Subject: Small inspection ROV for our field stations

Hello,

Our lake and coast research group needs a mini inspection ROV on a tether. We build these vehicles for our own experiments on dam walls, moorings and reef plots, and will need 50 a year. It is a middle-priced product: cost matters, but so does a lost field day.

It must work at 100 m, sealed to IP68, in fresh and sea water, and run for two hours of slow cruising with its lamps on, away from mains power. We need full-HD video, at least 500 lm leaving the vehicle, and a view that tilts 30 degrees up and down a wall. It should dive at 0.3 m/s with a level picture, and side-step for fine placing. Without power it must float up slowly and upright.

Each experiment brings another instrument of up to 0.5 kg, so its place must be easy to change. The vehicle should then still lie within 5 degrees of level.

One person carries it: at most 7.5 kg, and 600 x 420 x 350 mm (length, width, height). Students handle it, so fingers must stay out of the propellers. A damaged thruster must be replaceable on a jetty without exposing the electronics.

Our tethers end in an eight-contact wet-mate plug, 5 A per contact. They carry Ethernet and two 12 V loops from our topside box for key and stop button. People will haul on the tether, so allow for 120 N.

A small instrument workshop will make it. It can't spread the cost of moulds over 50 vehicles, and its circuit-board supplier makes no metal-core boards.

Regards

---

**What depth, weight and hauling ask**

At 100 m the water presses with 10 bar, or 1.0 MPa. The vehicle must weigh almost exactly what it displaces, so every gram needs its millilitre. The other loads are 120 N on the tether, about 20 N at each thruster, and its own weight on its legs.

**The battery goes down with the vehicle**

Seven motors at their rating draw 7 x 3.7 A = 26 A, while a tether contact bears 5 A. The energy therefore travels in the hull: eight 18650 cells, 14.8 V and 6 Ah, or 89 Wh. The tether keeps data, the two loops and a 3 A charge. Four thrusters at half speed take about 27 W, the electronics 3.5 W and the lamps 7.5 W. Nine tenths of 89 Wh last 80 / 38 = 2.1 hours.

**Seven thrusters on straight axes**

Four thrusters set at 45 degrees in one plane would side-step well, but give only 4 x 15 N x 0.71 = 42 N ahead and can't tilt the view. I set four straight ahead: two in the wings and two 141 mm lower. They give 60 N. Run against each other, the pairs make up to 30 N x 0.141 m = 4.2 N m, against a greatest righting moment of 6.51 kg x 9.81 x 0.02 m = 1.3 N m. So the whole vehicle tilts and the camera needs no moving mount.

Two more thrusters lift. They belong over the centre of mass, but the wing ducts and their jets fill that place. They go beside the nose, 167 mm ahead. For a level dive at 3 N each they make 1.0 N m, which the wing and lower pairs cancel with 7 N against each other.

The seventh pushes sideways under the rear hull. A rail 38 mm high stands in its 91 mm jet, so it serves for fine placing only.

**One thruster, built seven times**

A dry motor would need a rotating seal at 10 bar, seven times over. I take a flooded brushless outer-rotor kit with a potted stator, cooled by the water. It drives an 88 mm propeller directly, in a 91 mm duct. At 3,000 rpm the propeller takes about 0.12 N m and the motor is rated at 0.13 N m. That margin is thin; the 0.25 N m peak covers starts.

The 5 mm shaft is stainless 316, in two flanged acetal bushes with 0.08 mm of play. At peak torque its bond in the bell sees 250 / (2 pi x 1.99² x 5.9) = 1.7 MPa. The bell takes thrust one way and a collar takes it the other. Bell and motor base are turned from aluminium 6061.

Ducts, struts, guards and propellers are nylon powder prints in PA12, with their axes upright so that bores stay round and blades come out alike.

Behind the propeller the ring between motor and duct is 27 mm wide, so a finger could follow the jet to the blades. A mesh 3 mm thick, with the same 7.2 mm openings as the intake's, closes it and is printed in one with the struts. The 0.12 N m and the 15 N of each thruster leave out its drag.

**A round tube inside a flooded hull**

A printed hull that holds the pressure itself would need a seal along its whole split seam, and its egg section would bend. Instead the shells flood, and a turned aluminium tube of 106 mm keeps the electronics dry. Its wall is 1.5 mm between the sealing lands: 1.0 MPa x 53 / 1.5 = 35 MPa. A thin tube buckles first, here at 2.6 x 69,000 x (1.5 / 106)^2.5 / (142 / 106 - 0.05) = 3.3 MPa.

A polycarbonate nose and an aluminium cap close it, each with two O-rings in a 100 mm bore. The end force, pi/4 x 100² x 1.0 = 7.9 kN, goes into the tube's end faces, so the screws only hold the body together on deck. The cap's 6.5 mm floor sees 1.24 x 1.0 x (41 / 6.5)² = 49 MPa, before its port holes raise that. The window is an acrylic dome 8 mm thick.

**Light and heat in the nose**

Thirteen white LEDs ring the camera and give about 850 lm; roughly two thirds should leave the window. About 5 W of heat stay in an ordinary FR4 board, too much for still air in a plastic nose. Three gap pads pass heat to a folded aluminium spreader, which is screwed to the tray, and so to the cap and the water. A short aluminium hood keeps the lamps' light off the lens.

**Shells, foam and ballast**

Moulds are ruled out, so shells and tail are painted PA12 prints; the shells have 3 mm walls. No two prints shrink alike, so most pegs and screws between them stand in slots with 1 mm of travel.

Most of the rigid closed-cell foam, of 160 kg/m3, lies high, in the hull. Eighteen stainless plates lie low in the legs, which puts the buoyancy about 20 mm over the weight. I estimate 6.51 kg against 6.56 litres, 50 g light in fresh water. Sea water adds 6.56 x 25 g = 164 g of lift, so seven more plates of 24 g (in water) go on the front stacks. Only two of those fit inside the pockets; the rest stand proud under longer screws.

**A frame that takes instruments**

A hat-shaped cross member of 5 mm aluminium, laser-cut and folded, hangs under the hull. Each slanted leg has six 4.5 mm holes; a cable tie for the leads takes two, and four are left for instruments. Standing, each side carries about 32 N at 93 mm from the keel screws. Between those screws a slot for the leads leaves 24 mm of width: 2,950 N mm / 100 mm³ = 30 MPa. Rails and legs are milled from HDPE, which just floats.

On the centreline an instrument hangs from a bar between the rear holes of both legs, and the bar, not in the model yet, counts toward its 0.5 kg. There it takes the place of ballast, so it costs no buoyancy.

**Where the tether pulls**

The pull goes into an eye bolt on the tail, never into the plug. The tail's tongue lies between the shells. If its one screw in a round hole takes all 120 N, the nylon sees 120 / (3 x 7) = 6 MPa.

**Leads, assembly and a thruster swap**

Each thruster has its own lead with a moulded plug, and a socket in the rear cap. Wing leads run in the wings. The others run through posts or pylon and enter the hull from below, along ways wide enough for the plug.

The pressure body is wired, closed and vacuum-tested on the bench. Frame, side thruster, wing ducts and tail go onto the lower shell. Then the pressure body is laid in, the seven plugs are mated, and the stern float and upper shell close it.

For a swap, eight screws free the upper shell, the stern float lifts out, and a hand reaches the plugs. Motor kits, drivers, camera, video module, battery and sockets are bought.

**Check against the brief**

- Depth and IP68: the tube buckles only at 3.3 times the pressure; the cap has still to be worked out with its ports, and the body to be tested under pressure.
- Sea water: the tube is bare aluminium in the model; it must be anodised, as the cap is.
- Two hours: 2.1 hours on paper with four thrusters at half speed, reckoned without the outlet meshes; to be tested with them in place. All seven at full power empty the pack in about 14 minutes.
- Full-HD video: the bought camera gives 1080p; the picture at the topside end is to be tested.
- 500 lm: about 570 lm estimated; to be tested.
- Tilt of 30 degrees: met on paper. It needs 0.65 N m of the 4.2 N m available.
- Level dive at 0.3 m/s: to be tested. It relies on the controller, since the lift pair alone pitches the vehicle.
- Side-step: weak; to be tested. Pushing 133 mm behind the centre of mass, it also yaws the vehicle, which the wing pair must cancel. If too little gets past the rail, rail or thruster must move.
- Floating up upright: not shown, since 50 g are only 0.8% of an estimated mass. The first vehicle must be weighed, and its plates trimmed in a tank until it rises level.
- Instrument of 0.5 kg within 5 degrees: about 3 degrees estimated on the centreline at the rear holes, with all plates but one removed; to be tested. Missed on one slanted leg alone: a steel one, 0.44 kg in water, lists the vehicle by at least 12 degrees (0.44 x 64 mm against 6.51 x 20 mm, and the 20 mm shrink as plates come out). An instrument there must get its own foam block close round it, 0.44 / (1 - 0.16) = 0.52 litres, and all plates then stay in; the block costs drag and room under the hull.
- Mass: 6.51 kg estimated, within 7.5 kg.
- Size: met, at 532 x 370 x 300 mm over guards, tail and back fin.
- Fingers: met. Intakes and outlets have a mesh with 7.2 mm openings. A round fingertip 10 mm wide sinks 5 - √(5² - 3.6²) = 1.5 mm into one; the mesh is 3 mm thick, and the blades lie some 8 mm or more beyond it. The outlet's mesh costs thrust and may use up the motor's thin margin, so thrust, motor current and running time have to be measured with it in place before the design is released.
- Thruster swap: met, with the pressure body closed. A lift or lower thruster takes longer: its lead runs under the pressure body, which may have to be unplugged and lifted out, still closed, before the lead can be drawn through keel and post.
- Tether plug and loops: met, with all eight contacts used.
- Tether pull of 120 N: to be tested on the first vehicle, straight aft and upward; only the tongue's screw is worked out here.
- Cost: not costed; to be priced for 50 a year before release.

Two more weak spots remain. The battery can't be changed on site, so a second dive waits at least 6 / 3 = 2 hours for a charge; whether that will do is still to be asked. And the front soles reach only about 45 mm ahead of the centre of mass, so a firm push down on the lift guards tips the vehicle, though by less than 3 degrees: the lower thrusters hang 6 mm off the ground, some 135 mm ahead of the soles, and stop it there.

I haven't yet drawn the instrument's foam block into the model that follows: its hollow and its fastening have to be worked out round each instrument. Without it an instrument's place can't be changed freely, so that need stays open: the block must be drawn before release, unless the group agrees to keep to the centreline. The bar must be drawn in either case.

design.py (build123d, millimetres) builds the pieces and their assembly, and ends with product, the parts list, where each made piece names the folder of its shop programs. Its other words: bodies: what moves as one, the first standing still; joins: how the copies of a body hold; joints: a tree, each at 0 in the pose drawn; flexible: thin and springy; cables: drawn only; order: each copy with the way it comes from, and how far; show: about six seconds of the product at work; in_place: wound, tied or threaded where it sits; yearly: how many are made in a year; spec: the ratings, loads, sizes and flows of such a product; drives: what moves each axis; tools: tool points with their payload; balances: it walks, flies, swims or balances. Part 1 of 4:

FILE: design.py
"""Seven-thruster mini inspection ROV. The nose points to -y; hull pieces have their origin on the hull's axis."""
import functools
import math

from build123d import *


# ---------------------------------------------------------------- axes
HULL_Z = 207                                    # height of the hull's axis and of the shells' seam
WING_X, WING_Y, WING_DROP = 133, -111, 6        # rim of a wing duct, its axis a little under the hull's
FRAME_X = 121                                   # lift and lower thrusters, rails and legs
LIFT_Y, LIFT_Z = -220, 182                      # rim of a lift duct
LOWER_Y, LOWER_Z = -261, 60                     # rim of a lower duct
SIDE_X, SIDE_Y, SIDE_Z = -33, 80, 79            # rim of the sideways duct
MOTOR_RPM, MOTOR_RATED, MOTOR_PEAK = 3000, 0.13, 0.25   # N m

# ---------------------------------------------------------------- fits and holes
GAP = 0.2                                       # round printed pieces
LEAD_IN = 0.5
CLEAR = {2: 2.4, 2.2: 2.7, 2.9: 3.3, 3: 3.4, 4: 4.5, 5: 5.5}
PILOT = {2.2: 1.8, 2.9: 2.3}                    # for thread-forming screws
PITCH = {2: 0.4, 3: 0.5, 4: 0.7, 5: 0.8, 8: 1, 10: 1, 14: 1}
INSERT_L, SHORT_INSERT_L = {3: 6, 4: 8}, 4
WASHER = {4: (4.3, 9, 0.8), 5: (5.3, 10, 1)}    # ISO 7089: bore, outside, thickness
SINK_D = 6.72                                   # head of ISO 10642 M3
CABLE_D, LEAD_HOLE = 4.8, 5.2                   # thruster lead, PUR 3 x 0.5 mm2
PLUG_WAY = (15, 20)                             # the least passage for the plug that is moulded on each lead
PEG_D, PEG_L, PEG_BOSS_D = 4, 4, 8              # pegs that locate printed pieces
SLOT_TRAVEL = 1                                 # no two prints shrink alike, so pegs and screws between them stand in slots
HEAD_HOLE = 6.4                                 # counterbore of an M3 socket screw

# ---------------------------------------------------------------- thruster: z toward the intake, 0 at the duct's rim
DUCT_OD, DUCT_ID, DUCT_L, WING_DUCT_L = 100, 91, 30, 46
GUARD_D, GUARD_OPEN, GUARD_RIM, GUARD_RISE, GUARD_T = 104, 92, 3, 19, 3
MESH_PITCH, MESH_BAR = 9, 1.8
GUARD_CUP_D, GUARD_CUP_H = 42, 11               # on the flat guard, over the propeller's nose
LUG_ANGLES, LUG_W, LUG_L, LUG_T, LUG_SCREW_Z = (90, 210, 330), 12, 16, 2.4, -11
LUG_R = DUCT_OD / 2 + GAP + LUG_T
LUG_RIB = (1.8, 1.4)                            # a rib along each edge of a lug: width, height
STRUT_ANGLES, STRUT_T = (0, 90, 180, 270), 4
FOOT_W, FOOT_R, FOOT_Z, FOOT_NOTCH = 8, 37, -20, 1.2    # a strut's foot and its notch in the duct
STRUT_SCREW_Z, PAD_D, PAD_R = -25, 9, 51.6
POD_D, POD_BORE, POD_FRONT, POD_END, WING_POD_END = 37, 31, -28, -51, -64
WEB_T, WEB_SLOT = 3, 14
POD_VENT_D, POD_VENT_ANGLES = 4, (70, 110)      # beside a strut, into the web's slot: air leaves pod and post
SPIGOT_L, SPIGOT_SLOT, POD_SCREW_UP = 9.5, 27, 4.5      # its slot takes the shaft's end and the lead
CONE_L, CONE_WALL = 24, 2.5
WING_LEAD_Z, TONGUE_T, TONGUE_GRIP, TONGUE_Z = -50, 10, 7, (-6, -40)
PROP_D, PROP_PITCH, PROP_Z, BLADES = 88, 36, -11, 3     # held still at 3000 rpm it takes 0.12 N m and gives 15 N, without the outlet mesh's drag
BLADE_ROWS = [(14, 15, 3.6), (30, 18, 2.8), (45, 12, 2)]    # radius, chord, thickness
HUB_BACK, HUB_NOSE, PROP_SCREW_R, PROP_SEAT_Z = -26.5, 6, 9, 0
# flooded outer-rotor motor
BASE_D, BASE_BACK, BASE_FACE, STEM_D, STEM_TOP, MOTOR_SCREW_R = 30, -35, -29, 11, -10, 10.5
STATOR_D, STATOR_SLOTS, STATOR_SLOT_W = 26, 9, 1.6
ROTOR_D, IRON_ID, MAGNET_ID, MAGNETS, MAGNET_W = 33, 30.6, 26.8, 12, 6
RING_Z, MAGNET_Z = (-27, -6), (-26, -10)
BELL_TOP, BELL_BACK, BELL_BOSS_D, BELL_BORE, BELL_LEAD = -3, -8, 9, 4, 0.2
BELL_VENT_D, BELL_VENT_R = 4, 9                 # through bell and hub: air leaves, and water reaches the upper bush and passes the stator
BUSH_ID, BUSH_OD, BUSH_L, BUSH_FLANGE, BUSH_T = 5, 7, 5, 11, 1
END_PLAY, SHAFT_PLAY, SEAT_GAP, GLUE_GAP = 0.1, 0.08, 0.02, 0.06    # soaked, the acetal bushes close by 0.02
COLLAR_D, COLLAR_L, SHAFT_END, SHAFT_TOP, SHAFT_FLAT = 12, 5, -42, -1, (0.5, 3.6)    # flat: depth, length
CLIP_GROOVE_D, CLIP_D, CLIP_T = 3.2, 7, 0.6     # DIN 6799 3.2
BELL_BOSS_Z = STEM_TOP + BUSH_T + END_PLAY
COLLAR_Z = BASE_BACK - BUSH_T - END_PLAY - COLLAR_L

# ---------------------------------------------------------------- pressure body: z toward the nose
NOSE_Y, NOSE_R, NOSE_H = -174, 66, 54           # the nose's base, its ball radius and height
WINDOW_D, WINDOW_OPEN, WINDOW_T, WINDOW_SEAT = 78, 70, 8, 34
NOSE_BORE, NOSE_CONE = 90, (26, 31)
NOSE_RELIEF_D, NOSE_RELIEF = 108, (1, 7, 17)    # the hollow widens ahead of the spigot and lightens the bow
TUBE_OD, TUBE_ID, TUBE_COLLAR_D, TUBE_COLLAR_L = 106, 100, 109, 3
CAP_Y, CAP_T, CAP_FLOOR, CAP_D, CAP_BORE = 20, 8, 6.5, 106, 82
PRY_W, KEY_D, KEY_DEEP = 2, 5, 3.5              # two slots for a blade behind the tube's end, and the hole for the lower shell's key
TUBE_L = CAP_Y - CAP_T - NOSE_Y
TUBE_RELIEF_D, TUBE_LAND, TUBE_RAMP = 103, 22, 6        # the bore is wider between the sealing lands
PLUG_L, PLUG_PLAY = 22, 0.2                     # spigots of nose and cap
STEP_D, STEP_L = 101.2, 7                       # the tube's rear mouth lets the O-rings pass the screw holes untouched
SEAL_ID, SEAL_CORD, GROOVE_D, GROOVE_W, GROOVES = 95, 2.62, 95.8, 3.3, (11, 17)     # O-ring AS568-154
WINDOW_SEAL, WINDOW_GROOVE_D, WINDOW_GROOVE = (74, 2), 74.8, (2, 4.7)
RETAINER_D, RETAINER_T, RETAINER_PCD, RETAINER_SCREWS = 124, 7, 117, 6
NOSE_TAP, NOSE_DRILL = 8, 9.5
CAP_SCREW_ANGLES, CAP_SCREW_IN, CAP_TAP, CAP_DRILL = (45, 135, 225, 315), 4.5, 6.3, 7.2
TETHER_R, SENSOR_AT, SENSOR_H = 26, (22, 22), 8
PAIR_PORTS, SIDE_PORT = [(31, 0), (25.5, -19.5), (9.5, -31)], (0, -6)   # wing, lift and lower thrusters; sideways thruster
PORT_SEATS = {8: (13, 1.6), 14: (17.8, 1.2)}    # recesses for O-rings 8 x 2 and 14 x 1.5
PORT_AF, PORT_STEM = 14, 9                      # M8 x 1 bulkhead fittings
SOCKET_H, BARREL_D, BARREL_L = 5, 10, 7         # a thruster's socket
ELBOW_D, ELBOW_H, BOOT_D, BOOT_L = 13, 15, 8, 12        # a thruster's right-angle plug
BOOT_Z = ELBOW_H - BOOT_D / 2 - LEAD_IN
VALVE_Y, VALVE_D, VALVE_TOP = 8, 11, 45         # the vacuum test port rises to a hole in the upper shell
TETHER_HOLE, TETHER_PIN, TAB_TAP, TAB_DRILL = 14.2, (2.5, 3, 15), 7, 8.5    # pin: diameter, length, from the socket's axis
TETHER_POST_D, TETHER_POST_Y, TETHER_POST_TOP, TETHER_STEM = 14, 10, 75, 16
FLOAT_BORE = 106.6
BOW_FLOAT = [(-158, 64.5), (-134, 66.8), (-114, 66.8)]  # y and radius
BELLY_FLOAT, WAIST_FLOAT = (66, 1, 77, 60), (64, 1, 80, 55)     # eggs: radius of the back, its centre under the axis, depth, radius of the keel
WAIST_Y, BELLY_DRAFT, WAIST_DRAFT = (-66, -17), 2, 7
BELLY_Z, BELLY_LANES, LEAD_CHANNEL = -64, (11.5, 6), (34, -60, 6)   # lift and lower leads under the tube; their channel: width, top, corner
STERN_FLOAT = [(51, 47.5), (104, 37.8)]
STERN_SPIGOTS_L = (9.5, 6)                      # its spigots fill the room up to the plugs and to the tail's tongue

# ---------------------------------------------------------------- green shells
WALL = 3
HULL_ROWS = [(-173.5, 65.5, 65.5, 65.5), (-133, 70.5, 71, 77), (-92, 70, 70, 84), (-51, 66, 65, 84), (-10, 61, 60, 79),
             (31, 56, 55, 71), (72, 49, 48, 58), (113, 42, 40, 45), (154, 34, 32, 35)]      # y, half width, top, bottom
WING_ROWS = [(36, -114, 125, 27), (96, -109, -42, 25)]      # x, leading edge, trailing edge, half thickness
WING_THICKEST, WING_SAG = -80, 3
DORSAL_ROWS = [(58, -134, -36, 12), (77, -118, -54, 10), (89, -108, -70, 8), (93, -101, -78, 4)]    # z, front, back, thickness
RIB_T, CRADLES_Y = 2.6, (-163, -16.6)           # the floats lie between the cradles
TAPE_W, TAPE_T, TAPE_SQUEEZE, TUBE_PLAY = 6, 2, 0.4, 0.5        # rubber between tube and cradles
VENT_D, VENT_X, VENTS_Y = 2.5, 9, (-125, -61, -5)               # air leaves the flooded bays
DRAIN_D, DRAINS_Z = 6, (-73, -58, -39)          # the belly's bays drain through the ribs to the keel
BOSS_D, STERN_RIB_BORES = 10, (80, 60)          # with the stern float out, a hand reaches the plugs through the front rib
WING_BOLTS = [(76, -97), (76, -78)]
SEAM_BOLT, TAIL_BOLT = (70, -12), (21, 134)
WING_SCREW, TAIL_SCREW_Y = (76, -87.5), 121     # each tongue is screwed to the lower shell, so that it stays when the upper one is off
SHELL_PEGS = [(59.5, -162.5), (71, -26), (34, 110)]
SEAM_CENTRE = (0, SHELL_PEGS[1][1])             # the seam's slots point here, so that the shells stay centred on each other
KEY_RIB = (5, 26)                               # carries the key that clocks the pressure body and holds it endwise
KEEL_W, KEEL_Z, KEEL_BOLT_X, KEEL_BOLT_Y, KEEL_SLOT = 70, -89, 28, 17, (40, 20, 4)      # bolts and slot
SKEG_X, SKEG_W, SKEG_Z, SKEG_BOLT_Y, SKEG_PEG_Y = 12, 21, -67, 25, 15.5     # seat of the side pylon
SIDE_LANE_Z = -51                               # the sideways thruster's lead, under the stern float
TAIL_Y, TAIL_TOP, TAIL_BOTTOM, TAIL_LIP_R, TAIL_BULGE, TAIL_BORE, TAIL_GAP = 195, 51, -43, 49, 146, 89, 2
TAIL_ROOM, TAIL_WALL = (-26, 34), 2.5
TAIL_BOLT_R, TAIL_BOLT_ANGLES, TAIL_TONGUE = 50.5, (90, 235, 305), (52, 111, 15)    # tongue: width, front, thickness
TAIL_NOTCH_Z = -18                              # below this the counterbores open outward, where the ring's skin would run out to nothing
FIN_ROOT, FIN_ANGLE = (24, 17), 41
FIN_ROWS = [(0, 148, 236, 8), (27, 153, 226, 7.5), (50, 162, 217, 7), (63, 173, 210, 6), (66, 181, 203, 3)]     # span, front, back, thickness
ANCHOR_D, ANCHOR_Z, ANCHOR_H, ANCHOR_BAR = 36, 25, 21, (8, 16)
EYE_OD, EYE_WIRE, EYE_SHANK = 15, 3, 45

# ---------------------------------------------------------------- frame
CROSS_Y, CROSS_W, CROSS_T, CROSS_BEND = -47, 50, 5, 5
CROSS_FLAT, CROSS_ANGLE, CROSS_DROP = 45, 45, 39
CROSS_SLOT = (46, 26, 6)                        # the rim of the keel's slot stands in it, so that no lead touches a cut edge
CROSS_HOLE_D, CROSS_HOLE_PITCH, CROSS_HOLE_ROW = 4.5, 11, 13
CROSS_TOP = HULL_Z + KEEL_Z
LEAD_SPREAD, LEAD_CLEAR = 4, 3.2                # two leads run under each leg of the cross member
RAIL_W, RAIL_H, RAIL_Y, RAIL_ROUND, RAIL_CORNER = 34, 38, (-176, 200), 12, 14
RAIL_Z = CROSS_TOP - CROSS_DROP - CROSS_T       # the rail's underside
RAIL_LINE = (18, 3, 1.5)                        # groove along each flank: height, width, depth
RAIL_POCKET, RAIL_POCKETS_Y = (26, 30, 6), ((-141, -74), (-20, 143))    # width, depth, corner; post and legs shut the floats in
RAIL_SINK_D, RAIL_SINK, BOLT_HALF = {4: 9.5, 5: 16}, 20, 16
RAIL_WASHER = (5.3, 15, 1)                      # ISO 7093 M5
LINE_Y = 102                                    # a screw on a large washer, to take a line
LINE_TIP_HOLE = 6                               # in the rear float, for that screw's tip
POST_D, POST_FOOT_Y, POST_TAIL, POST_BOLTS_Y = 34, -190, -136, (-166, -150)     # foot and bolts
POST_TONGUE, POST_WELL, POST_MOUTH = (12, 3), (22, -6), (27, 17, -4.5)      # tongue in the rail; ways for the plugs: diameter, y; width, height, z
LEG_T, LEG_CORNER, LEG_ROUND, LEGS_Y = 25, 12, 6, (CROSS_Y, 170)    # front and rear leg, each about the middle of its two screws
LEG_TOPS, LEG_SOLES = ((-68, 34), (-34, 26)), ((-64, 19), (0, 44))  # from, to; each top carries one end of the rear float
DOWEL_D, DOWEL_L, DOWEL_DROP, DOWEL_HOLE, LEG_BOLT_HOLE = 10, 12, 14, 10.2, (6, 25)     # M5 cross dowels take the legs' screws
BALLAST, BALLAST_T, BALLAST_Z = (28, 32, 5), 4, 28      # width, height, corner
BALLAST_AT, BALLAST_STACKS = ((-41, -7), (14,)), (4, 2)     # pockets of each leg and the plates that each has room for
BALLAST_FITTED = ((3, 4), (2,))                 # the plates in each pocket, for fresh water
BALLAST_POCKET = (BALLAST[0] + 1, BALLAST[1] + 1, BALLAST[2] + 0.5)
PYLON_L, PYLON_FOOT, PYLON_SECTION, PYLON_PLATE = 33, 18, (20, 26), 9    # strut and plate
HANGER_AT, HANGER_T, HANGER_PITCH = (35, 56, 65), 4, 10
HANGER_STEM, HANGER_EYE = (8, 4.5, 33), (4, 9, 4.5)     # x, width, length; x, outside, bore

# ---------------------------------------------------------------- electronics, about the hull's axis
TRAY_Z, TRAY_T, TRAY_BEND, TRAY_W, TRAY_TONGUE_W, TRAY_Y = 5, 2, 2, 98, 40, (-181, -146, -16)
TAB_W, TAB_BOTTOM, TAB_HOLE = 17, -8, (44.5, -3.5)
TRAY_TOP = TRAY_Z + TRAY_T
PACK, PACK_Y = (67, 78, 37), -58                # eight 18650 cells lying across, and their protection board
HOLDER_WALL, PACK_PLAY = 2, 0.5
PAD, PAD_T, PAD_SQUEEZE = (65, 72), 1.5, 0.3    # the battery's heat goes through this pad, the tray and the cap into the water
HOLDER_BOTTOM, HOLDER_FRONT = TRAY_Z - PAD_T - PACK[2] - HOLDER_WALL, PACK_Y - PACK[1] / 2 - PACK_PLAY - HOLDER_WALL
EAR_X, EARS_Y, EAR_T = 44, (-88, -23), 4
PACK_PLUG, PACK_PITCH, PACK_LEAD_Z, PACK_WINDOW = (-27, -122), 7.2, -27, (22, 14, 2)    # the XT60 hangs under the power board, through the tray
PROBE, PROBE_Y, PROBE_Z = (10, 16, 2), -86, -49.3       # the leak probe, on a foot that just passes the tube's mouth: 7 ml wet it
DRIVER, DRIVER_Y, DRIVER_PITCH = (11, 26, 5), -41, 12
PHASE_PLUG, DRIVER_PLUG_OUT = (9, 12, 5), 7.7   # a driver's mated motor plug; how far its Micro-Fit plug stands off the power board
DRIVER_LANES = (-3, 3, -2, 2, -1, 1, 0)         # thrusters 1 to 7
DRIVER_PEG = (3, 4.6)                           # peg of a Micro-Fit socket: diameter, from the board's edge
BOARD_T, BOARD_HOLE, STANDOFF_H, PILLAR_H = 1.6, 3.2, 6, 12
POWER_BOARD, POWER_Y = (88, 62), -115
CONTROL_BOARD, CONTROL_Y = (68, 46), -121
STACK_HOLES = [(-30, -104), (30, -104), (-13, -139), (13, -139)]
VIDEO, VIDEO_Y, VIDEO_HOLE_X = (36, 22), -158.5, 14
POWER_Z = TRAY_TOP + STANDOFF_H
CONTROL_Z = POWER_Z + BOARD_T + PILLAR_H
FACE_Y, FACE_D, FACE_T = -208, 69.5, 4          # the face plate rests in the nose's bore and carries the tray's front
LED_R, LED_ANGLES, LED_HOLE = 27.5, (-28, -14, 0, 14, 28, 78, 90, 102, 152, 166, 180, 194, 208), 4.9
FACE_WALL = 1.5                                 # ahead of the lamp board, thin so that it doesn't shade the LEDs
CAMERA, CAMERA_DROP, CAMERA_FRONT = (24, 22, 19), 5, (24, 14)
LAMP_D, LAMP_WINDOW = 66, (31.5, 20.5, -CAMERA_DROP)
LAMP_BOSS_D, LAMP_BOSSES = 5, (27.5, (42, 138, 222, 318))       # they pass through the board, locate it and take the screws: radius, angles
LAMP_PAD, LAMP_PAD_T, LAMP_PAD_SQUEEZE, LAMP_PADS = (9, 24), 2.5, 0.5, (26, (0, 90, 180))   # a gap pad behind each arc of LEDs: radius, angles
SPREADER_TAB_W, SPREADER_RELIEF, SPREADER_BOTTOM, SPREADER_CORNER = 29, 2, -23, 2           # of the tray's sheet
HOOD, HOOD_R, HOOD_WALL, HOOD_H = (35, 26), 5, 1.5, 5
CHEEK_T, CHEEK_H, CHEEK_END, CAMERA_SCREW_Y, MOUNT_BOLTS = 3, 12, -184, -190, [(-7, -176), (7, -176)]
LAMP_Y = FACE_Y + FACE_WALL + BOARD_T
SPREADER_Y, SPREADER_END = LAMP_Y + LAMP_PAD_T, MOUNT_BOLTS[0][1] + 4.5
SPREADER_BACK, SPREADER_ROOT = SPREADER_Y + TRAY_T, TRAY_TOP + TRAY_T + TRAY_BEND

UP = (Align.CENTER, Align.CENTER, Align.MIN)
DOWN = (Align.CENTER, Align.CENTER, Align.MAX)
SIDES = (-1, 1)


# ================================================================ places and features
def at(point, way=(0, 0, 1)):
    """A place at point whose z is way."""
    return Location(Plane(origin=point, z_dir=way))


def polar(r, angle):
    return r * math.cos(math.radians(angle)), r * math.sin(math.radians(angle))


def radial(r, z, angles):
    """Places on a cylinder, looking outward."""
    return [at((*polar(r, a), z), (*polar(1, a), 0)) for a in angles]


def facing_forward(x, y, z):
    """A place whose z looks at the nose and whose y is up."""
    return Location(Plane(origin=(x, y, z), x_dir=(1, 0, 0), z_dir=(0, -1, 0)))


def facing_aft(x, y, z):
    """A place whose z looks at the tail and whose y is up."""
    return Location(Plane(origin=(x, y, z), x_dir=(-1, 0, 0), z_dir=(0, 1, 0)))


def contour(points):
    """The half section of a round piece from (r, z) corners; a third number is the radius of an arc that ends there, anticlockwise if positive."""
    with BuildSketch(Plane.XZ) as section:
        with BuildLine():
            for a, b in zip(points, points[1:] + points[:1]):
                RadiusArc(a[:2], b[:2], -b[2]) if len(b) > 2 else Line(a[:2], b[:2])
        make_face()
    return section.sketch


def bosses(places, d, height):
    with Locations(*places):
        Cylinder(d / 2, height, align=UP)


def holes(places, d, depth):
    with Locations(*places):
        Cylinder(d / 2, depth, align=DOWN, mode=Mode.SUBTRACT)


def tapped(places, d, thread, drilled):
    """Blind tapped holes that end in the drill's point."""
    core = (d - PITCH[d]) / 2
    holes(places, d, thread)
    holes(places, 2 * core, drilled)
    with Locations(*[p * Pos(0, 0, -drilled) for p in places]):
        Cone(0, core, core * math.tan(math.radians(31)), align=DOWN, mode=Mode.SUBTRACT)


def block(xs, ys, zs, mode=Mode.ADD):
    with Locations((min(xs), min(ys), min(zs))):
        Box(*[abs(b - a) for a, b in (xs, ys, zs)], align=Align.MIN, mode=mode)


def pegs(places, d=PEG_D, length=PEG_L):
    with Locations(*places):
        Cylinder(d / 2, length - LEAD_IN, align=UP)
        with Locations((0, 0, length - LEAD_IN)):
            Cone(d / 2, d / 2 - LEAD_IN, LEAD_IN, align=UP)


def slots(places, d, depth, fixed):
    """Upright holes, drawn out along their lines to the fixed point; one that stands on that point stays round."""
    for place in places:
        x, y, z = place.position
        with BuildSketch(Plane((x, y, z))) as slot:
            if (x, y) == fixed:
                Circle(d / 2)
            else:
                SlotCenterToCenter(SLOT_TRAVEL, d, rotation=math.degrees(math.atan2(y - fixed[1], x - fixed[0])))
        extrude(slot.sketch, -depth, mode=Mode.SUBTRACT)


def peg_holes(places, fixed):
    slots([place * Pos(0, 0, PEG_L + 1) for place in places], PEG_D + 2 * GAP, PEG_L + 1, fixed)


def ball_z(r, radius=NOSE_R):
    """Height over the nose's base at which a ball about the nose's centre is r from the axis."""
    return NOSE_H - NOSE_R + math.sqrt(radius ** 2 - r ** 2)


# ================================================================ thruster
def duct_section(length):
    inner, outer, lip = DUCT_ID / 2, DUCT_OD / 2, 1
    return contour([(inner + lip, 0), (inner, -lip), (inner, LEAD_IN - length), (inner + LEAD_IN, -length), (outer - lip, -length),
                    (outer, lip - length, lip), (outer, -LEAD_IN), (outer - LEAD_IN, 0)])


def make_duct():
    with BuildPart() as duct:
        revolve(duct_section(DUCT_L), Axis.Z)
        bosses(radial(DUCT_OD / 2 - 2, STRUT_SCREW_Z, STRUT_ANGLES), PAD_D, PAD_R - DUCT_OD / 2 + 2)
        with Locations((0, 0, FOOT_Z)):             # notches that clock the spider and stop it
            with PolarLocations(0, 2, angular_range=180):
                Box(DUCT_ID + 2 * FOOT_NOTCH, FOOT_W + 2 * GAP, DUCT_L, align=DOWN, mode=Mode.SUBTRACT)
        holes(radial(PAD_R, STRUT_SCREW_Z, STRUT_ANGLES), CLEAR[2.9], 8)
        holes(radial(DUCT_OD / 2 + 1, LUG_SCREW_Z, LUG_ANGLES), 4, 8)
    return duct.part


def pod_section(end):
    seat, bore, outer, web = BASE_D / 2 + GAP, POD_BORE / 2, POD_D / 2, BASE_BACK - WEB_T
    return contour([(outer, POD_FRONT), (seat + LEAD_IN, POD_FRONT), (seat, POD_FRONT - LEAD_IN), (seat, BASE_BACK), (0, BASE_BACK),
                    (0, web), (bore, web), (bore, end + LEAD_IN), (bore + LEAD_IN, end), (outer, end)])


def strut_section(tip):
    root, back = POD_D / 2 - 1, BASE_BACK - WEB_T - 2
    with BuildSketch(Plane.XZ) as section:
        Polygon((root, back), (FOOT_R, -DUCT_L), (tip, -DUCT_L), (tip, FOOT_Z), (FOOT_R, FOOT_Z), (root + 3, POD_FRONT), (root, POD_FRONT), align=None)
    return section.sketch


def pod_holes(end, turn=0):
    """Motor screws through the web, its slot for the collar, the lead and its plug, and the two screws of the pod's skirt."""
    holes([Pos(*polar(MOTOR_SCREW_R, turn + a), BASE_BACK) for a in (0, 180)], CLEAR[3], WEB_T)
    with BuildSketch(Plane.XY.offset(BASE_BACK)) as slot:
        with Locations(polar(BASE_D / 4 - WEB_SLOT / 4, turn + 90)):
            SlotOverall((BASE_D + WEB_SLOT) / 2, WEB_SLOT, rotation=turn + 90)
    extrude(slot.sketch, -WEB_T, mode=Mode.SUBTRACT)
    holes(radial(POD_D / 2 + 1, end + POD_SCREW_UP, (turn, turn + 180)), CLEAR[2.9], 5)


def make_spider():
    tip = DUCT_ID / 2 + FOOT_NOTCH - GAP
    with BuildPart() as spider:
        revolve(pod_section(POD_END), Axis.Z)
        add(outlet_mesh(DUCT_ID / 2 - GAP))
        for angle in STRUT_ANGLES:
            extrude(Rot(Z=angle) * strut_section(tip), STRUT_T / 2, both=True)
        with Locations((0, 0, FOOT_Z)):
            with PolarLocations((FOOT_R + tip) / 2, len(STRUT_ANGLES)):
                Box(tip - FOOT_R, FOOT_W, DUCT_L + FOOT_Z, align=DOWN)
        holes(radial(tip, STRUT_SCREW_Z, STRUT_ANGLES), PILOT[2.9], 9)
        pod_holes(POD_END)
        holes(radial(POD_D / 2 + 1, BASE_BACK - WEB_T / 2, POD_VENT_ANGLES), POD_VENT_D, 8)
    return spider.part


def make_right_wing_duct():
    """Duct, struts and pod in one. The lead lies in an open groove behind the inboard strut, and the tongue lies between the hull's shells."""
    lead_wall = LEAD_HOLE / 2 + 3
    with BuildPart() as duct:
        revolve(duct_section(WING_DUCT_L), Axis.Z)
        revolve(pod_section(WING_POD_END), Axis.Z)
        add(outlet_mesh(DUCT_ID / 2 + 2))       # its rim runs into the duct's wall
        for angle in STRUT_ANGLES:
            extrude(Rot(Z=angle) * strut_section(DUCT_ID / 2 + 1), STRUT_T, both=True)
        with BuildSketch(Plane.YZ.offset(1 - POD_D / 2)):
            with Locations((0, (POD_FRONT - 1 + WING_LEAD_Z - lead_wall) / 2)):
                SlotOverall(POD_FRONT - 1 - WING_LEAD_Z + lead_wall, 2 * lead_wall, rotation=90)
        extrude(amount=(POD_D - DUCT_OD) / 2 - 0.5)
        block((WING_BOLTS[0][0] - BOSS_D / 2 - 1 - WING_X, 2 - DUCT_OD / 2), (WING_DROP - TONGUE_T / 2, WING_DROP + TONGUE_T / 2), TONGUE_Z)
        for places, d in ((WING_BOLTS, CLEAR[3] + SLOT_TRAVEL), ([WING_SCREW], CLEAR[3])):      # the shells' screws pass freely, wherever they stand in their slots
            holes([at((x - WING_X, WING_DROP + TONGUE_T, WING_Y - y), (0, 1, 0)) for x, y in places], d, 2 * TONGUE_T)
        holes([at((WING_SCREW[0] - WING_X, WING_DROP + TONGUE_T / 2, WING_Y - WING_SCREW[1]), (0, 1, 0))], HEAD_HOLE, TONGUE_T - TONGUE_GRIP)
        block((0, -DUCT_OD / 2), [s * LEAD_HOLE / 2 for s in SIDES], (WING_LEAD_Z + LEAD_HOLE / 2, WING_POD_END), Mode.SUBTRACT)
        holes(radial(DUCT_OD / 2 + 1, LUG_SCREW_Z, LUG_ANGLES), 4, 8)
        pod_holes(WING_POD_END, -90)
    return duct.part


def make_left_wing_duct():
    with BuildPart() as duct:
        add(mirror(make_right_wing_duct(), Plane.YZ, mode=Mode.PRIVATE))
    return duct.part


@functools.cache
def spigot():
    """What plugs into a pod's skirt: z = 0 at the pod's end, screws along x, lead along y."""
    with BuildPart() as plug:
        Cylinder(POD_BORE / 2 - GAP, SPIGOT_L, align=UP)
        chamfer(plug.edges().sort_by(Axis.Z)[-1], LEAD_IN)
        holes(radial(POD_BORE / 2, POD_SCREW_UP, (0, 180)), PILOT[2.9], 12)
    return plug.part


def plug_into(pod_ends):
    with Locations(*pod_ends):
        add(spigot())
    for end in pod_ends:
        with BuildSketch(Plane(end * Pos(0, 0, -WALL - 1))) as slot:
            SlotOverall(SPIGOT_SLOT, PLUG_WAY[0], rotation=90)
        extrude(slot.sketch, SPIGOT_L + WALL + 1, mode=Mode.SUBTRACT)


def make_motor_cone():
    outer, drain = POD_D / 2, 2.5
    with BuildPart() as cone:
        revolve(contour([(drain, 0), (drain, -WALL), (outer - CONE_WALL - 0.5, -WALL), (drain, CONE_WALL - CONE_L, -24), (drain, -CONE_L), (outer, 0, 26)]), Axis.Z)
        plug_into([Location()])
    return cone.part


@functools.cache
def mesh_openings(reach=GUARD_OPEN / 2):
    """Square openings, set diagonally, as far out as reach."""
    count = 2 * round(GUARD_OPEN / MESH_PITCH / 2) + 1
    with BuildSketch() as grid:
        with GridLocations(MESH_PITCH, MESH_PITCH, count, count):
            Rectangle(MESH_PITCH - MESH_BAR, MESH_PITCH - MESH_BAR)
        Circle(reach, mode=Mode.INTERSECT)
    return [Rot(Z=45) * face for face in grid.faces() if face.area > 8]


def outlet_mesh(outer):
    """Keeps fingers off the propeller from behind; it reaches from the pod's wall to the radius outer."""
    inner, back = POD_D / 2 - 1.5, POD_FRONT - GUARD_T
    with BuildPart() as mesh:
        revolve(contour([(inner, POD_FRONT), (inner, back), (outer, back), (outer, POD_FRONT)]), Axis.Z)
        extrude(mesh_openings(DUCT_ID / 2 - GAP - MESH_BAR), 2 * DUCT_L, dir=(0, 0, -1), mode=Mode.SUBTRACT)
    return mesh.part


def guard_lugs():
    for lug in radial(LUG_R - LUG_T - 1, 0, LUG_ANGLES):
        outward = Plane(lug.position, x_dir=(0, 0, 1), z_dir=lug.z_axis.direction)
        with BuildSketch(outward) as tab:
            with Locations(((GUARD_RIM - 1 - LUG_L) / 2, 0)):
                RectangleRounded(LUG_L + GUARD_RIM - 1, LUG_W, 1.5)
        extrude(tab.sketch, LUG_T + 1)
        with BuildSketch(outward) as ribs:
            with Locations(*[(-LUG_L / 2 + 1, s * (LUG_W - LUG_RIB[0]) / 2) for s in SIDES]):
                Rectangle(LUG_L - 2, LUG_RIB[0])
        extrude(ribs.sketch, LUG_T + 1 + LUG_RIB[1])
    holes([Location()], DUCT_OD + 2 * GAP, LUG_L)
    holes(radial(LUG_R, LUG_SCREW_Z, LUG_ANGLES), CLEAR[3], 4)


def make_guard():
    outer, inner = GUARD_D / 2, GUARD_OPEN / 2 - 1
    ball = ((outer - 1.5) ** 2 + (GUARD_RISE - GUARD_RIM) ** 2) / (2 * (GUARD_RISE - GUARD_RIM))
    under = GUARD_RISE - ball + math.sqrt((ball - GUARD_T) ** 2 - inner ** 2)
    with BuildPart() as guard:
        revolve(contour([(inner + 2, 0), (outer, 0), (outer, GUARD_RIM - 1), (outer - 1.5, GUARD_RIM), (0, GUARD_RISE, ball),
                         (0, GUARD_RISE - GUARD_T), (inner, under, GUARD_T - ball)]), Axis.Z)
        guard_lugs()
        extrude(mesh_openings(), GUARD_RISE + 1, dir=(0, 0, 1), mode=Mode.SUBTRACT)
    return guard.part


def make_flat_guard():
    cup, outer = GUARD_CUP_D / 2, GUARD_D / 2
    with BuildPart() as guard:
        revolve(contour([(0, 0), (outer, 0), (outer, GUARD_RIM - 1), (outer - 1.5, GUARD_RIM), (0, GUARD_RIM)]), Axis.Z)
        guard_lugs()
        extrude([face for face in mesh_openings() if face.center().length > cup + 2], GUARD_RIM + 1, dir=(0, 0, 1), mode=Mode.SUBTRACT)
        revolve(contour([(0, 0), (cup, 0), (cup, GUARD_RIM), (cup - 10, GUARD_CUP_H), (0, GUARD_CUP_H)]), Axis.Z)
        revolve(contour([(0, 0), (cup - 2, 0), (cup - 2, GUARD_RIM - 1), (cup - 11, GUARD_CUP_H - 2), (0, GUARD_CUP_H - 2)]), Axis.Z, mode=Mode.SUBTRACT)
    return guard.part


def make_right_hand_propeller():
    hub, seat = POD_D / 2, ROTOR_D / 2 + GAP
    with BuildPart() as blade:
        for r, chord, thick in BLADE_ROWS:
            with BuildSketch(Plane.YZ.offset(r)):
                with Locations((0, PROP_Z)):
                    Ellipse(chord / 2, thick / 2, rotation=math.degrees(math.atan(PROP_PITCH / (2 * math.pi * r))))
        loft()
        Cylinder(PROP_D / 2, 2 * DUCT_L, rotation=(0, 0, 180), mode=Mode.INTERSECT)
    with BuildPart() as prop:
        revolve(contour([(0, HUB_BACK), (hub, HUB_BACK), (hub, BELL_TOP + 1), (0, HUB_NOSE, 26)]), Axis.Z)
        with PolarLocations(0, BLADES, start_angle=180):
            add(blade.part)
        revolve(contour([(0, HUB_BACK), (seat + LEAD_IN, HUB_BACK), (seat, HUB_BACK + LEAD_IN), (seat, BELL_TOP), (0, BELL_TOP)]), Axis.Z, mode=Mode.SUBTRACT)
        holes([Pos(0, 0, SHAFT_TOP + 1)], CLIP_D + 2, SHAFT_TOP + 1 - BELL_TOP)
        holes([Pos(0, s * PROP_SCREW_R, HUB_NOSE) for s in SIDES], 6.2, HUB_NOSE - PROP_SEAT_Z)
        holes([Pos(0, s * PROP_SCREW_R, PROP_SEAT_Z) for s in SIDES], CLEAR[3], PROP_SEAT_Z - BELL_TOP)
        holes([Pos(s * BELL_VENT_R, 0, HUB_NOSE) for s in SIDES], BELL_VENT_D, HUB_NOSE - BELL_TOP)
    return prop.part


def make_left_hand_propeller():
    with BuildPart() as prop:
        add(mirror(make_right_hand_propeller(), Plane.XZ, mode=Mode.PRIVATE))
    return prop.part


EDGE = 0.3      # chamfer on small turned pieces
STEM_R, SHAFT_R, SEAT_R = (STEM_D - GLUE_GAP) / 2, (BUSH_ID - SHAFT_PLAY) / 2, (BELL_BORE - SEAT_GAP) / 2
CLIP_GROOVE, SET_SCREW_Z = (BELL_TOP, BELL_TOP + CLIP_T + 0.05), COLLAR_Z + COLLAR_L / 2
BASE_OUTSIDE = [(STEM_R - EDGE, STEM_TOP), (STEM_R, STEM_TOP - EDGE), (STEM_R, BASE_FACE), (BASE_D / 2 - EDGE, BASE_FACE), (BASE_D / 2, BASE_FACE - EDGE),
                (BASE_D / 2, BASE_BACK + EDGE), (BASE_D / 2 - EDGE, BASE_BACK)]
BELL_OUTSIDE = [(BELL_BOSS_D / 2, BELL_BOSS_Z), (BELL_BOSS_D / 2, BELL_BACK), ((IRON_ID - GLUE_GAP) / 2 - EDGE, BELL_BACK), ((IRON_ID - GLUE_GAP) / 2, BELL_BACK + EDGE),
                ((IRON_ID - GLUE_GAP) / 2, RING_Z[1]), (ROTOR_D / 2, RING_Z[1]), (ROTOR_D / 2, BELL_TOP - EDGE), (ROTOR_D / 2 - EDGE, BELL_TOP)]
SHAFT_OUTSIDE = [(SEAT_R - EDGE, SHAFT_TOP), (SEAT_R, SHAFT_TOP - EDGE), (SEAT_R, BELL_BOSS_Z), (SHAFT_R, BELL_BOSS_Z), (SHAFT_R, SHAFT_END + EDGE), (SHAFT_R - EDGE, SHAFT_END)]
COLLAR_OUTSIDE = [(COLLAR_D / 2 - EDGE, COLLAR_Z + COLLAR_L), (COLLAR_D / 2, COLLAR_Z + COLLAR_L - EDGE), (COLLAR_D / 2, COLLAR_Z + EDGE), (COLLAR_D / 2 - EDGE, COLLAR_Z)]


def bored(outside, d, edge=EDGE):
    """Closes an outside contour with a through bore that is chamfered at both ends."""
    first, last = outside[0][1], outside[-1][1]
    step = math.copysign(edge, first - last)
    return outside + [(d / 2 + edge, last), (d / 2, last + step), (d / 2, first - step), (d / 2 + edge, first)]


def make_motor_base():
    with BuildPart() as base:
        revolve(contour(bored(BASE_OUTSIDE, BUSH_OD)), Axis.Z)
        holes([Pos(s * MOTOR_SCREW_R, 0, BASE_FACE) for s in SIDES], 3, BASE_FACE - BASE_BACK)
        holes([Pos(0, MOTOR_SCREW_R, BASE_FACE)], LEAD_HOLE, BASE_FACE - BASE_BACK)
    return base.part


def make_bell():
    with BuildPart() as bell:
        revolve(contour(bored(BELL_OUTSIDE, BELL_BORE, BELL_LEAD)), Axis.Z)
        holes([Pos(0, s * PROP_SCREW_R, BELL_TOP) for s in SIDES], 3, BELL_TOP - BELL_BACK)
        holes([Pos(s * BELL_VENT_R, 0, BELL_TOP) for s in SIDES], BELL_VENT_D, BELL_TOP - BELL_BACK)
    return bell.part


def groove_section(root_d, z0, z1):
    return contour([(root_d / 2, z0), (root_d / 2 + 3, z0), (root_d / 2 + 3, z1), (root_d / 2, z1)])


def make_shaft():
    """The bell is bonded between the shoulder and a clip; the collar's screw bears on a flat."""
    with BuildPart() as shaft:
        revolve(contour([(0, SHAFT_TOP), *SHAFT_OUTSIDE, (0, SHAFT_END)]), Axis.Z)
        revolve(groove_section(CLIP_GROOVE_D, *CLIP_GROOVE), Axis.Z, mode=Mode.SUBTRACT)
        block((SHAFT_R - SHAFT_FLAT[0], BUSH_ID), (-BUSH_ID, BUSH_ID), [SET_SCREW_Z + s * SHAFT_FLAT[1] / 2 for s in SIDES], Mode.SUBTRACT)
    return shaft.part


def make_collar():
    with BuildPart() as collar:
        revolve(contour(bored(COLLAR_OUTSIDE, BUSH_ID)), Axis.Z)
        holes(radial(COLLAR_D / 2, SET_SCREW_Z, (0,)), 3, COLLAR_D / 2)
    return collar.part


def make_stator():
    with BuildPart() as stator:
        with BuildSketch(Plane.XY.offset(BASE_FACE)):
            Circle(STATOR_D / 2)
            Circle(STEM_D / 2, mode=Mode.SUBTRACT)
            with PolarLocations(STATOR_D / 2, STATOR_SLOTS, start_angle=110):
                Rectangle(9, STATOR_SLOT_W, mode=Mode.SUBTRACT)
        extrude(amount=STEM_TOP - BASE_FACE)
    return stator.part


def make_magnet_ring():
    with BuildPart() as ring:
        with BuildSketch(Plane.XY.offset(MAGNET_Z[0])):
            with PolarLocations((ROTOR_D + MAGNET_ID) / 4, MAGNETS):
                Rectangle((ROTOR_D - MAGNET_ID) / 2, MAGNET_W)
            Circle(ROTOR_D / 2 - 0.5, mode=Mode.INTERSECT)
        extrude(amount=MAGNET_Z[1] - MAGNET_Z[0])
        with BuildSketch(Plane.XY.offset(RING_Z[0])):
            Circle(ROTOR_D / 2)
            Circle(IRON_ID / 2, mode=Mode.SUBTRACT)
        extrude(amount=RING_Z[1] - RING_Z[0])
    return ring.part


def make_bush():
    with BuildPart() as bush:
        revolve(contour([(BUSH_ID / 2, BUSH_T - BUSH_L), (BUSH_OD / 2 - EDGE, BUSH_T - BUSH_L), (BUSH_OD / 2, BUSH_T - BUSH_L + LEAD_IN), (BUSH_OD / 2, 0),
                         (BUSH_FLANGE / 2, 0), (BUSH_FLANGE / 2, BUSH_T), (BUSH_ID / 2 + EDGE, BUSH_T), (BUSH_ID / 2, BUSH_T - EDGE)]), Axis.Z)
    return bush.part


# ================================================================ pressure body
PLUG_R, NOSE_BASE_R = (TUBE_ID - PLUG_PLAY) / 2, math.sqrt(NOSE_R ** 2 - (NOSE_R - NOSE_H) ** 2)
NOSE_OUTSIDE = [(WINDOW_D / 2 + LEAD_IN, ball_z(WINDOW_D / 2 + LEAD_IN)), (NOSE_BASE_R, 0, -NOSE_R)]
NOSE_PLUG = [(PLUG_R, 0), (PLUG_R, 1 - PLUG_L), (PLUG_R - LEAD_IN, -PLUG_L)]
NOSE_INSIDE = [(NOSE_BORE / 2 + LEAD_IN, -PLUG_L), (NOSE_BORE / 2, LEAD_IN - PLUG_L), (NOSE_BORE / 2, NOSE_CONE[0]), (WINDOW_OPEN / 2, NOSE_CONE[1])]
NOSE_HOLLOW = [(NOSE_BORE / 2, NOSE_RELIEF[0]), (NOSE_RELIEF_D / 2, NOSE_RELIEF[1]), (NOSE_RELIEF_D / 2, NOSE_RELIEF[2]), (NOSE_BORE / 2, NOSE_CONE[0])]
NOSE_SEAT = [(WINDOW_OPEN / 2, WINDOW_SEAT), (WINDOW_D / 2, WINDOW_SEAT), (WINDOW_D / 2, NOSE_OUTSIDE[0][1] - 1)]
WINDOW_R = WINDOW_D / 2 - 0.05
WINDOW_HOLLOW_R = math.sqrt((NOSE_R - WINDOW_T) ** 2 - (WINDOW_SEAT + NOSE_R - NOSE_H) ** 2)
TUBE_OUTSIDE = [(TUBE_OD / 2 - EDGE, 0), (TUBE_OD / 2, EDGE), (TUBE_OD / 2, TUBE_L - TUBE_COLLAR_L), (TUBE_COLLAR_D / 2, TUBE_L - TUBE_COLLAR_L), (TUBE_COLLAR_D / 2, TUBE_L)]
TUBE_MOUTH = [(TUBE_ID / 2 + 0.7, 0), (TUBE_ID / 2, 2), (TUBE_ID / 2, TUBE_LAND), (TUBE_RELIEF_D / 2, TUBE_LAND + TUBE_RAMP)]     # with a lead-in for the O-rings
TUBE_REAR_MOUTH = [(STEP_D / 2 + EDGE, 0), (STEP_D / 2, EDGE), (STEP_D / 2, STEP_L), (TUBE_ID / 2, STEP_L + 2), *TUBE_MOUTH[2:]]
RETAINER_INSIDE = [(TUBE_COLLAR_D / 2 + GAP, RETAINER_T), (TUBE_COLLAR_D / 2 + GAP, RETAINER_T - TUBE_COLLAR_L), (TUBE_OD / 2 + GAP, RETAINER_T - TUBE_COLLAR_L),
                   (TUBE_OD / 2 + GAP, LEAD_IN), (TUBE_OD / 2 + GAP + LEAD_IN, 0)]
STEP_R = (STEP_D - PLUG_PLAY) / 2
CAP_OUTSIDE = [(PLUG_R - LEAD_IN, CAP_T + PLUG_L), (PLUG_R, CAP_T + PLUG_L - 1), (PLUG_R, CAP_T + STEP_L + 1), (STEP_R, CAP_T + STEP_L), (STEP_R, CAP_T),
               (CAP_D / 2, CAP_T), (CAP_D / 2, LEAD_IN), (CAP_D / 2 - LEAD_IN, 0)]
RETAINER_HOLES = [polar(RETAINER_PCD / 2, 30 + k * 360 / RETAINER_SCREWS) for k in range(RETAINER_SCREWS)]
LEAD_PORTS = [(s * x, z) for x, z in PAIR_PORTS for s in SIDES] + [SIDE_PORT]      # thrusters 1 to 7
DEPTH_PORT, VENT_PORT = [(s * SENSOR_AT[0], SENSOR_AT[1]) for s in SIDES]
TETHER_PORT, PIN_AT, SMALL_PORTS = (0, TETHER_R), (0, TETHER_R - TETHER_PIN[2]), LEAD_PORTS + [DEPTH_PORT, VENT_PORT]
PIN_HOLE, PRY_X, KEY_PLACE = (TETHER_PIN[0] + 0.1, TETHER_PIN[1] + 0.5), STEP_D / 2, radial(CAP_D / 2, CAP_T / 2, (270,))[0]


def make_nose():
    with BuildPart() as nose:
        revolve(contour(NOSE_OUTSIDE + NOSE_PLUG + NOSE_INSIDE + NOSE_SEAT), Axis.Z)
        revolve(contour(NOSE_HOLLOW), Axis.Z, mode=Mode.SUBTRACT)
        for z in GROOVES:
            revolve(groove_section(GROOVE_D, -z - GROOVE_W / 2, -z + GROOVE_W / 2), Axis.Z, mode=Mode.SUBTRACT)
        tapped([at((x, y, 0), (0, 0, -1)) for x, y in RETAINER_HOLES], 3, NOSE_TAP, NOSE_DRILL)
    return nose.part


def make_window():
    with BuildPart() as window:
        revolve(contour([(0, NOSE_H), (WINDOW_R, ball_z(WINDOW_R), -NOSE_R), (WINDOW_R, WINDOW_SEAT + LEAD_IN), (WINDOW_R - LEAD_IN, WINDOW_SEAT),
                         (WINDOW_HOLLOW_R, WINDOW_SEAT), (0, NOSE_H - WINDOW_T, NOSE_R - WINDOW_T)]), Axis.Z)
        revolve(groove_section(WINDOW_GROOVE_D, *[WINDOW_SEAT + z for z in WINDOW_GROOVE]), Axis.Z, mode=Mode.SUBTRACT)
    return window.part

def make_pressure_tube():
    with BuildPart() as tube:
        revolve(contour(TUBE_OUTSIDE + [(r, TUBE_L - z) for r, z in TUBE_MOUTH] + TUBE_REAR_MOUTH[::-1]), Axis.Z)
        holes(radial(TUBE_OD / 2, CAP_SCREW_IN, CAP_SCREW_ANGLES), CLEAR[3], 5)
        with Locations(*radial(TUBE_OD / 2, CAP_SCREW_IN, CAP_SCREW_ANGLES)):
            Cone(1.5, SINK_D / 2, SINK_D / 2 - 1.5, align=DOWN, mode=Mode.SUBTRACT)
    return tube.part


def make_retaining_ring():
    with BuildPart() as ring:
        revolve(contour([(RETAINER_D / 2 - LEAD_IN, 0), (RETAINER_D / 2, LEAD_IN), (RETAINER_D / 2, RETAINER_T), *RETAINER_INSIDE]), Axis.Z)
        holes([Pos(x, y, RETAINER_T) for x, y in RETAINER_HOLES], CLEAR[3], RETAINER_T)
    return ring.part


def make_rear_cap():
    top, outward = CAP_T + PLUG_L, (0, 0, -1)
    with BuildPart() as cap:
        revolve(contour(CAP_OUTSIDE + [(0, 0), (0, CAP_FLOOR), (CAP_BORE / 2, CAP_FLOOR), (CAP_BORE / 2, top)]), Axis.Z)
        for z in GROOVES:
            revolve(groove_section(GROOVE_D, CAP_T + z - GROOVE_W / 2, CAP_T + z + GROOVE_W / 2), Axis.Z, mode=Mode.SUBTRACT)
        for ports, thread, through in ((SMALL_PORTS, 8, 8), ([TETHER_PORT], 14, TETHER_HOLE)):
            holes([at((x, y, 0), outward) for x, y in ports], through, CAP_FLOOR)
            holes([at((x, y, 0), outward) for x, y in ports], *PORT_SEATS[thread])
        holes([at((*PIN_AT, 0), outward)], *PIN_HOLE)
        holes([KEY_PLACE], KEY_D, KEY_DEEP)
        for s in SIDES:
            block((s * PRY_X, s * CAP_D), (-CAP_D, CAP_D), (CAP_T - PRY_W, CAP_T), Mode.SUBTRACT)
        tapped(radial(STEP_R, CAP_T + CAP_SCREW_IN, CAP_SCREW_ANGLES), 3, CAP_TAP, CAP_DRILL)
        tapped([Pos(s * TAB_HOLE[0], TAB_HOLE[1], top) for s in SIDES], 3, TAB_TAP, TAB_DRILL)
    return cap.part


def hexagon(across_flats, z, height, mode=Mode.ADD):
    with BuildSketch(Plane.XY.offset(z)) as section:
        RegularPolygon(across_flats / 2, 6, major_radius=False)
    extrude(section.sketch, height, mode=mode)


BOW_OUTSIDE = [(r, BOW_FLOAT[-1][0] - y) for y, r in BOW_FLOAT]
STERN_L, STERN_SPIGOTS = STERN_FLOAT[1][0] - STERN_FLOAT[0][0], [(bore - GAP) / 2 for bore in STERN_RIB_BORES]
STERN_OUTSIDE = [(STERN_SPIGOTS[0], STERN_L + STERN_SPIGOTS_L[0]), (STERN_SPIGOTS[0], STERN_L), (STERN_FLOAT[0][1], STERN_L), (STERN_FLOAT[1][1], 0),
                 (STERN_SPIGOTS[1], 0), (STERN_SPIGOTS[1], -STERN_SPIGOTS_L[1])]
BELLY_L, WAIST_L = WAIST_Y[0] - BOW_FLOAT[-1][0], WAIST_Y[1] - WAIST_Y[0]


def make_bow_float():
    with BuildPart() as sleeve:
        revolve(contour(BOW_OUTSIDE + [(FLOAT_BORE / 2, 0), (FLOAT_BORE / 2, BOW_OUTSIDE[0][1])]), Axis.Z)
    return sleeve.part


def egg(back, drop, depth, keel):
    """Four arcs that run into each other: the back, two flanks and the keel."""
    rise = depth - keel - drop
    flank = (back ** 2 + rise ** 2 - keel ** 2) / (2 * (back - keel))
    x, y = polar(keel, math.degrees(math.atan2(rise, flank - back)))
    with BuildSketch() as outline:
        with BuildLine():
            CenterArc((0, -drop), back, 0, 180)
            RadiusArc((-back, -drop), (-x, keel - depth - y), -flank)
            RadiusArc((-x, keel - depth - y), (x, keel - depth - y), -keel)
            RadiusArc((x, keel - depth - y), (back, -drop), -flank)
        make_face()
    return outline.sketch


def make_belly_float():
    """z = 0 at its front; it tapers aft with the hull."""
    with BuildPart() as sleeve:
        extrude(egg(*BELLY_FLOAT), BELLY_L, taper=BELLY_DRAFT)
        holes([Pos(0, 0, BELLY_L)], FLOAT_BORE, BELLY_L)
    return sleeve.part


def make_waist_float():
    """z = 0 at its front; the frame's leads run in its channel."""
    wide, top, corner = LEAD_CHANNEL
    with BuildPart() as sleeve:
        extrude(egg(*WAIST_FLOAT), WAIST_L, taper=WAIST_DRAFT)
        holes([Pos(0, 0, WAIST_L)], FLOAT_BORE, WAIST_L)
        with BuildSketch():
            with Locations((0, top)):
                RectangleRounded(wide, wide, corner, align=(Align.CENTER, Align.MAX))
        extrude(amount=WAIST_L, mode=Mode.SUBTRACT)
    return sleeve.part


def make_stern_float():
    """A spigot at each end lies in a rib of the shells."""
    with BuildPart() as plug:
        revolve(contour(STERN_OUTSIDE + [(0, STERN_OUTSIDE[-1][1]), (0, STERN_OUTSIDE[0][1])]), Axis.Z)
    return plug.part


# ================================================================ green shells
def hull_section(y, half, top, bottom):
    """An egg: round above the axis, deeper below it."""
    points = [(half * s, y, -c * (bottom if c > 0 else top)) for c, s in (polar(1, k * 22.5) for k in range(16))]
    return Face(Wire([Edge.make_spline([Vector(p) for p in points], periodic=True, parameters=list(range(17)))]))


def wing_section(x, front, back, half):
    points = [(x, WING_THICKEST + c * (back - WING_THICKEST if c > 0 else WING_THICKEST - front), half * s - WING_SAG) for c, s in (polar(1, k * 22.5 - 90) for k in range(16))]
    return Face(Wire([Edge.make_spline([Vector(p) for p in points], periodic=True, parameters=list(range(17)))]))


def blade_section(plane, front, back, thick):
    """A fin's section; the plane's x runs aft."""
    with BuildSketch(plane) as section:
        with Locations(((front + back) / 2, 0)):
            Ellipse((back - front) / 2, thick / 2)
    return section.sketch


@functools.cache
def hull_body(inset):
    """Hull and wings, inset by a wall; the wing tips follow the ducts."""
    with BuildPart() as wing:
        loft([wing_section(x, front + inset, back - 2 * inset, half - inset) for x, front, back, half in WING_ROWS])
        holes([facing_forward(WING_X, NOSE_Y, -WING_DROP)], DUCT_OD + 2 * (GAP + inset), 400)
    with BuildPart() as body:
        loft([hull_section(y, half - inset, top - inset, bottom - inset) for y, half, top, bottom in HULL_ROWS])
        add([wing.part, mirror(wing.part, Plane.YZ, mode=Mode.PRIVATE)])
    return body.part


SHELL_BOLTS = ([(s * x, y, -TONGUE_T / 2, TONGUE_T / 2) for s in SIDES for x, y in WING_BOLTS] + [(s * SEAM_BOLT[0], SEAM_BOLT[1], 0, 0) for s in SIDES]
               + [(s * TAIL_BOLT[0], TAIL_BOLT[1], -TAIL_TONGUE[2], 0) for s in SIDES])       # x, y, top of the lower boss, foot of the upper one
KEEL_BOLTS = [(s * KEEL_BOLT_X, CROSS_Y + t * KEEL_BOLT_Y) for s in SIDES for t in SIDES]
SKEG_BOLTS = [(SKEG_X, SIDE_Y + t * SKEG_BOLT_Y) for t in SIDES]
TAIL_BOLTS = [(x, TAIL_Y + y) for x, y in (polar(TAIL_BOLT_R, a) for a in TAIL_BOLT_ANGLES)]
SHELL_SCREW_L, SEAM_SCREW_L = 25, 12
REAR_CRADLE = (CRADLES_Y[1] - 1, CRADLES_Y[1] + RIB_T + 1)     # the leads pass it
STERN_RIBS_Y = (STERN_FLOAT[0][0] - GAP - RIB_T, STERN_FLOAT[1][0] + GAP)
TONGUE_SCREWS = [(s * WING_SCREW[0], WING_SCREW[1], -TONGUE_T / 2) for s in SIDES] + [(0, TAIL_SCREW_Y, -TAIL_TONGUE[2])]      # x, y, top of the boss
SEAM_PEGS = [Pos(s * x, y, 0) for s in SIDES for x, y in SHELL_PEGS]
TAIL_PEGS = [Pos(s * TAIL_BOLT_R, TAIL_Y, 0) for s in SIDES]
SKEG_PEGS = [Pos(SKEG_X, SIDE_Y + t * SKEG_PEG_Y, SKEG_Z) for t in SIDES]
TAIL_PILOT, SKEG_PILOT = (tuple(pair[0].position)[:2] for pair in (TAIL_PEGS, SKEG_PEGS))      # the first peg locates, the second clocks
KEY_Y = CAP_Y - CAP_T / 2


def screw_seat(below, above):
    """Where the head of a shell screw bears, so that 5 mm of it stand in the insert."""
    return above + 5 - (SEAM_SCREW_L if below == above else SHELL_SCREW_L)


def tail_outline(grown=0):
    lip = TAIL_LIP_R + grown
    return [(lip, TAIL_BOTTOM), (lip, TAIL_TOP, TAIL_BULGE)]
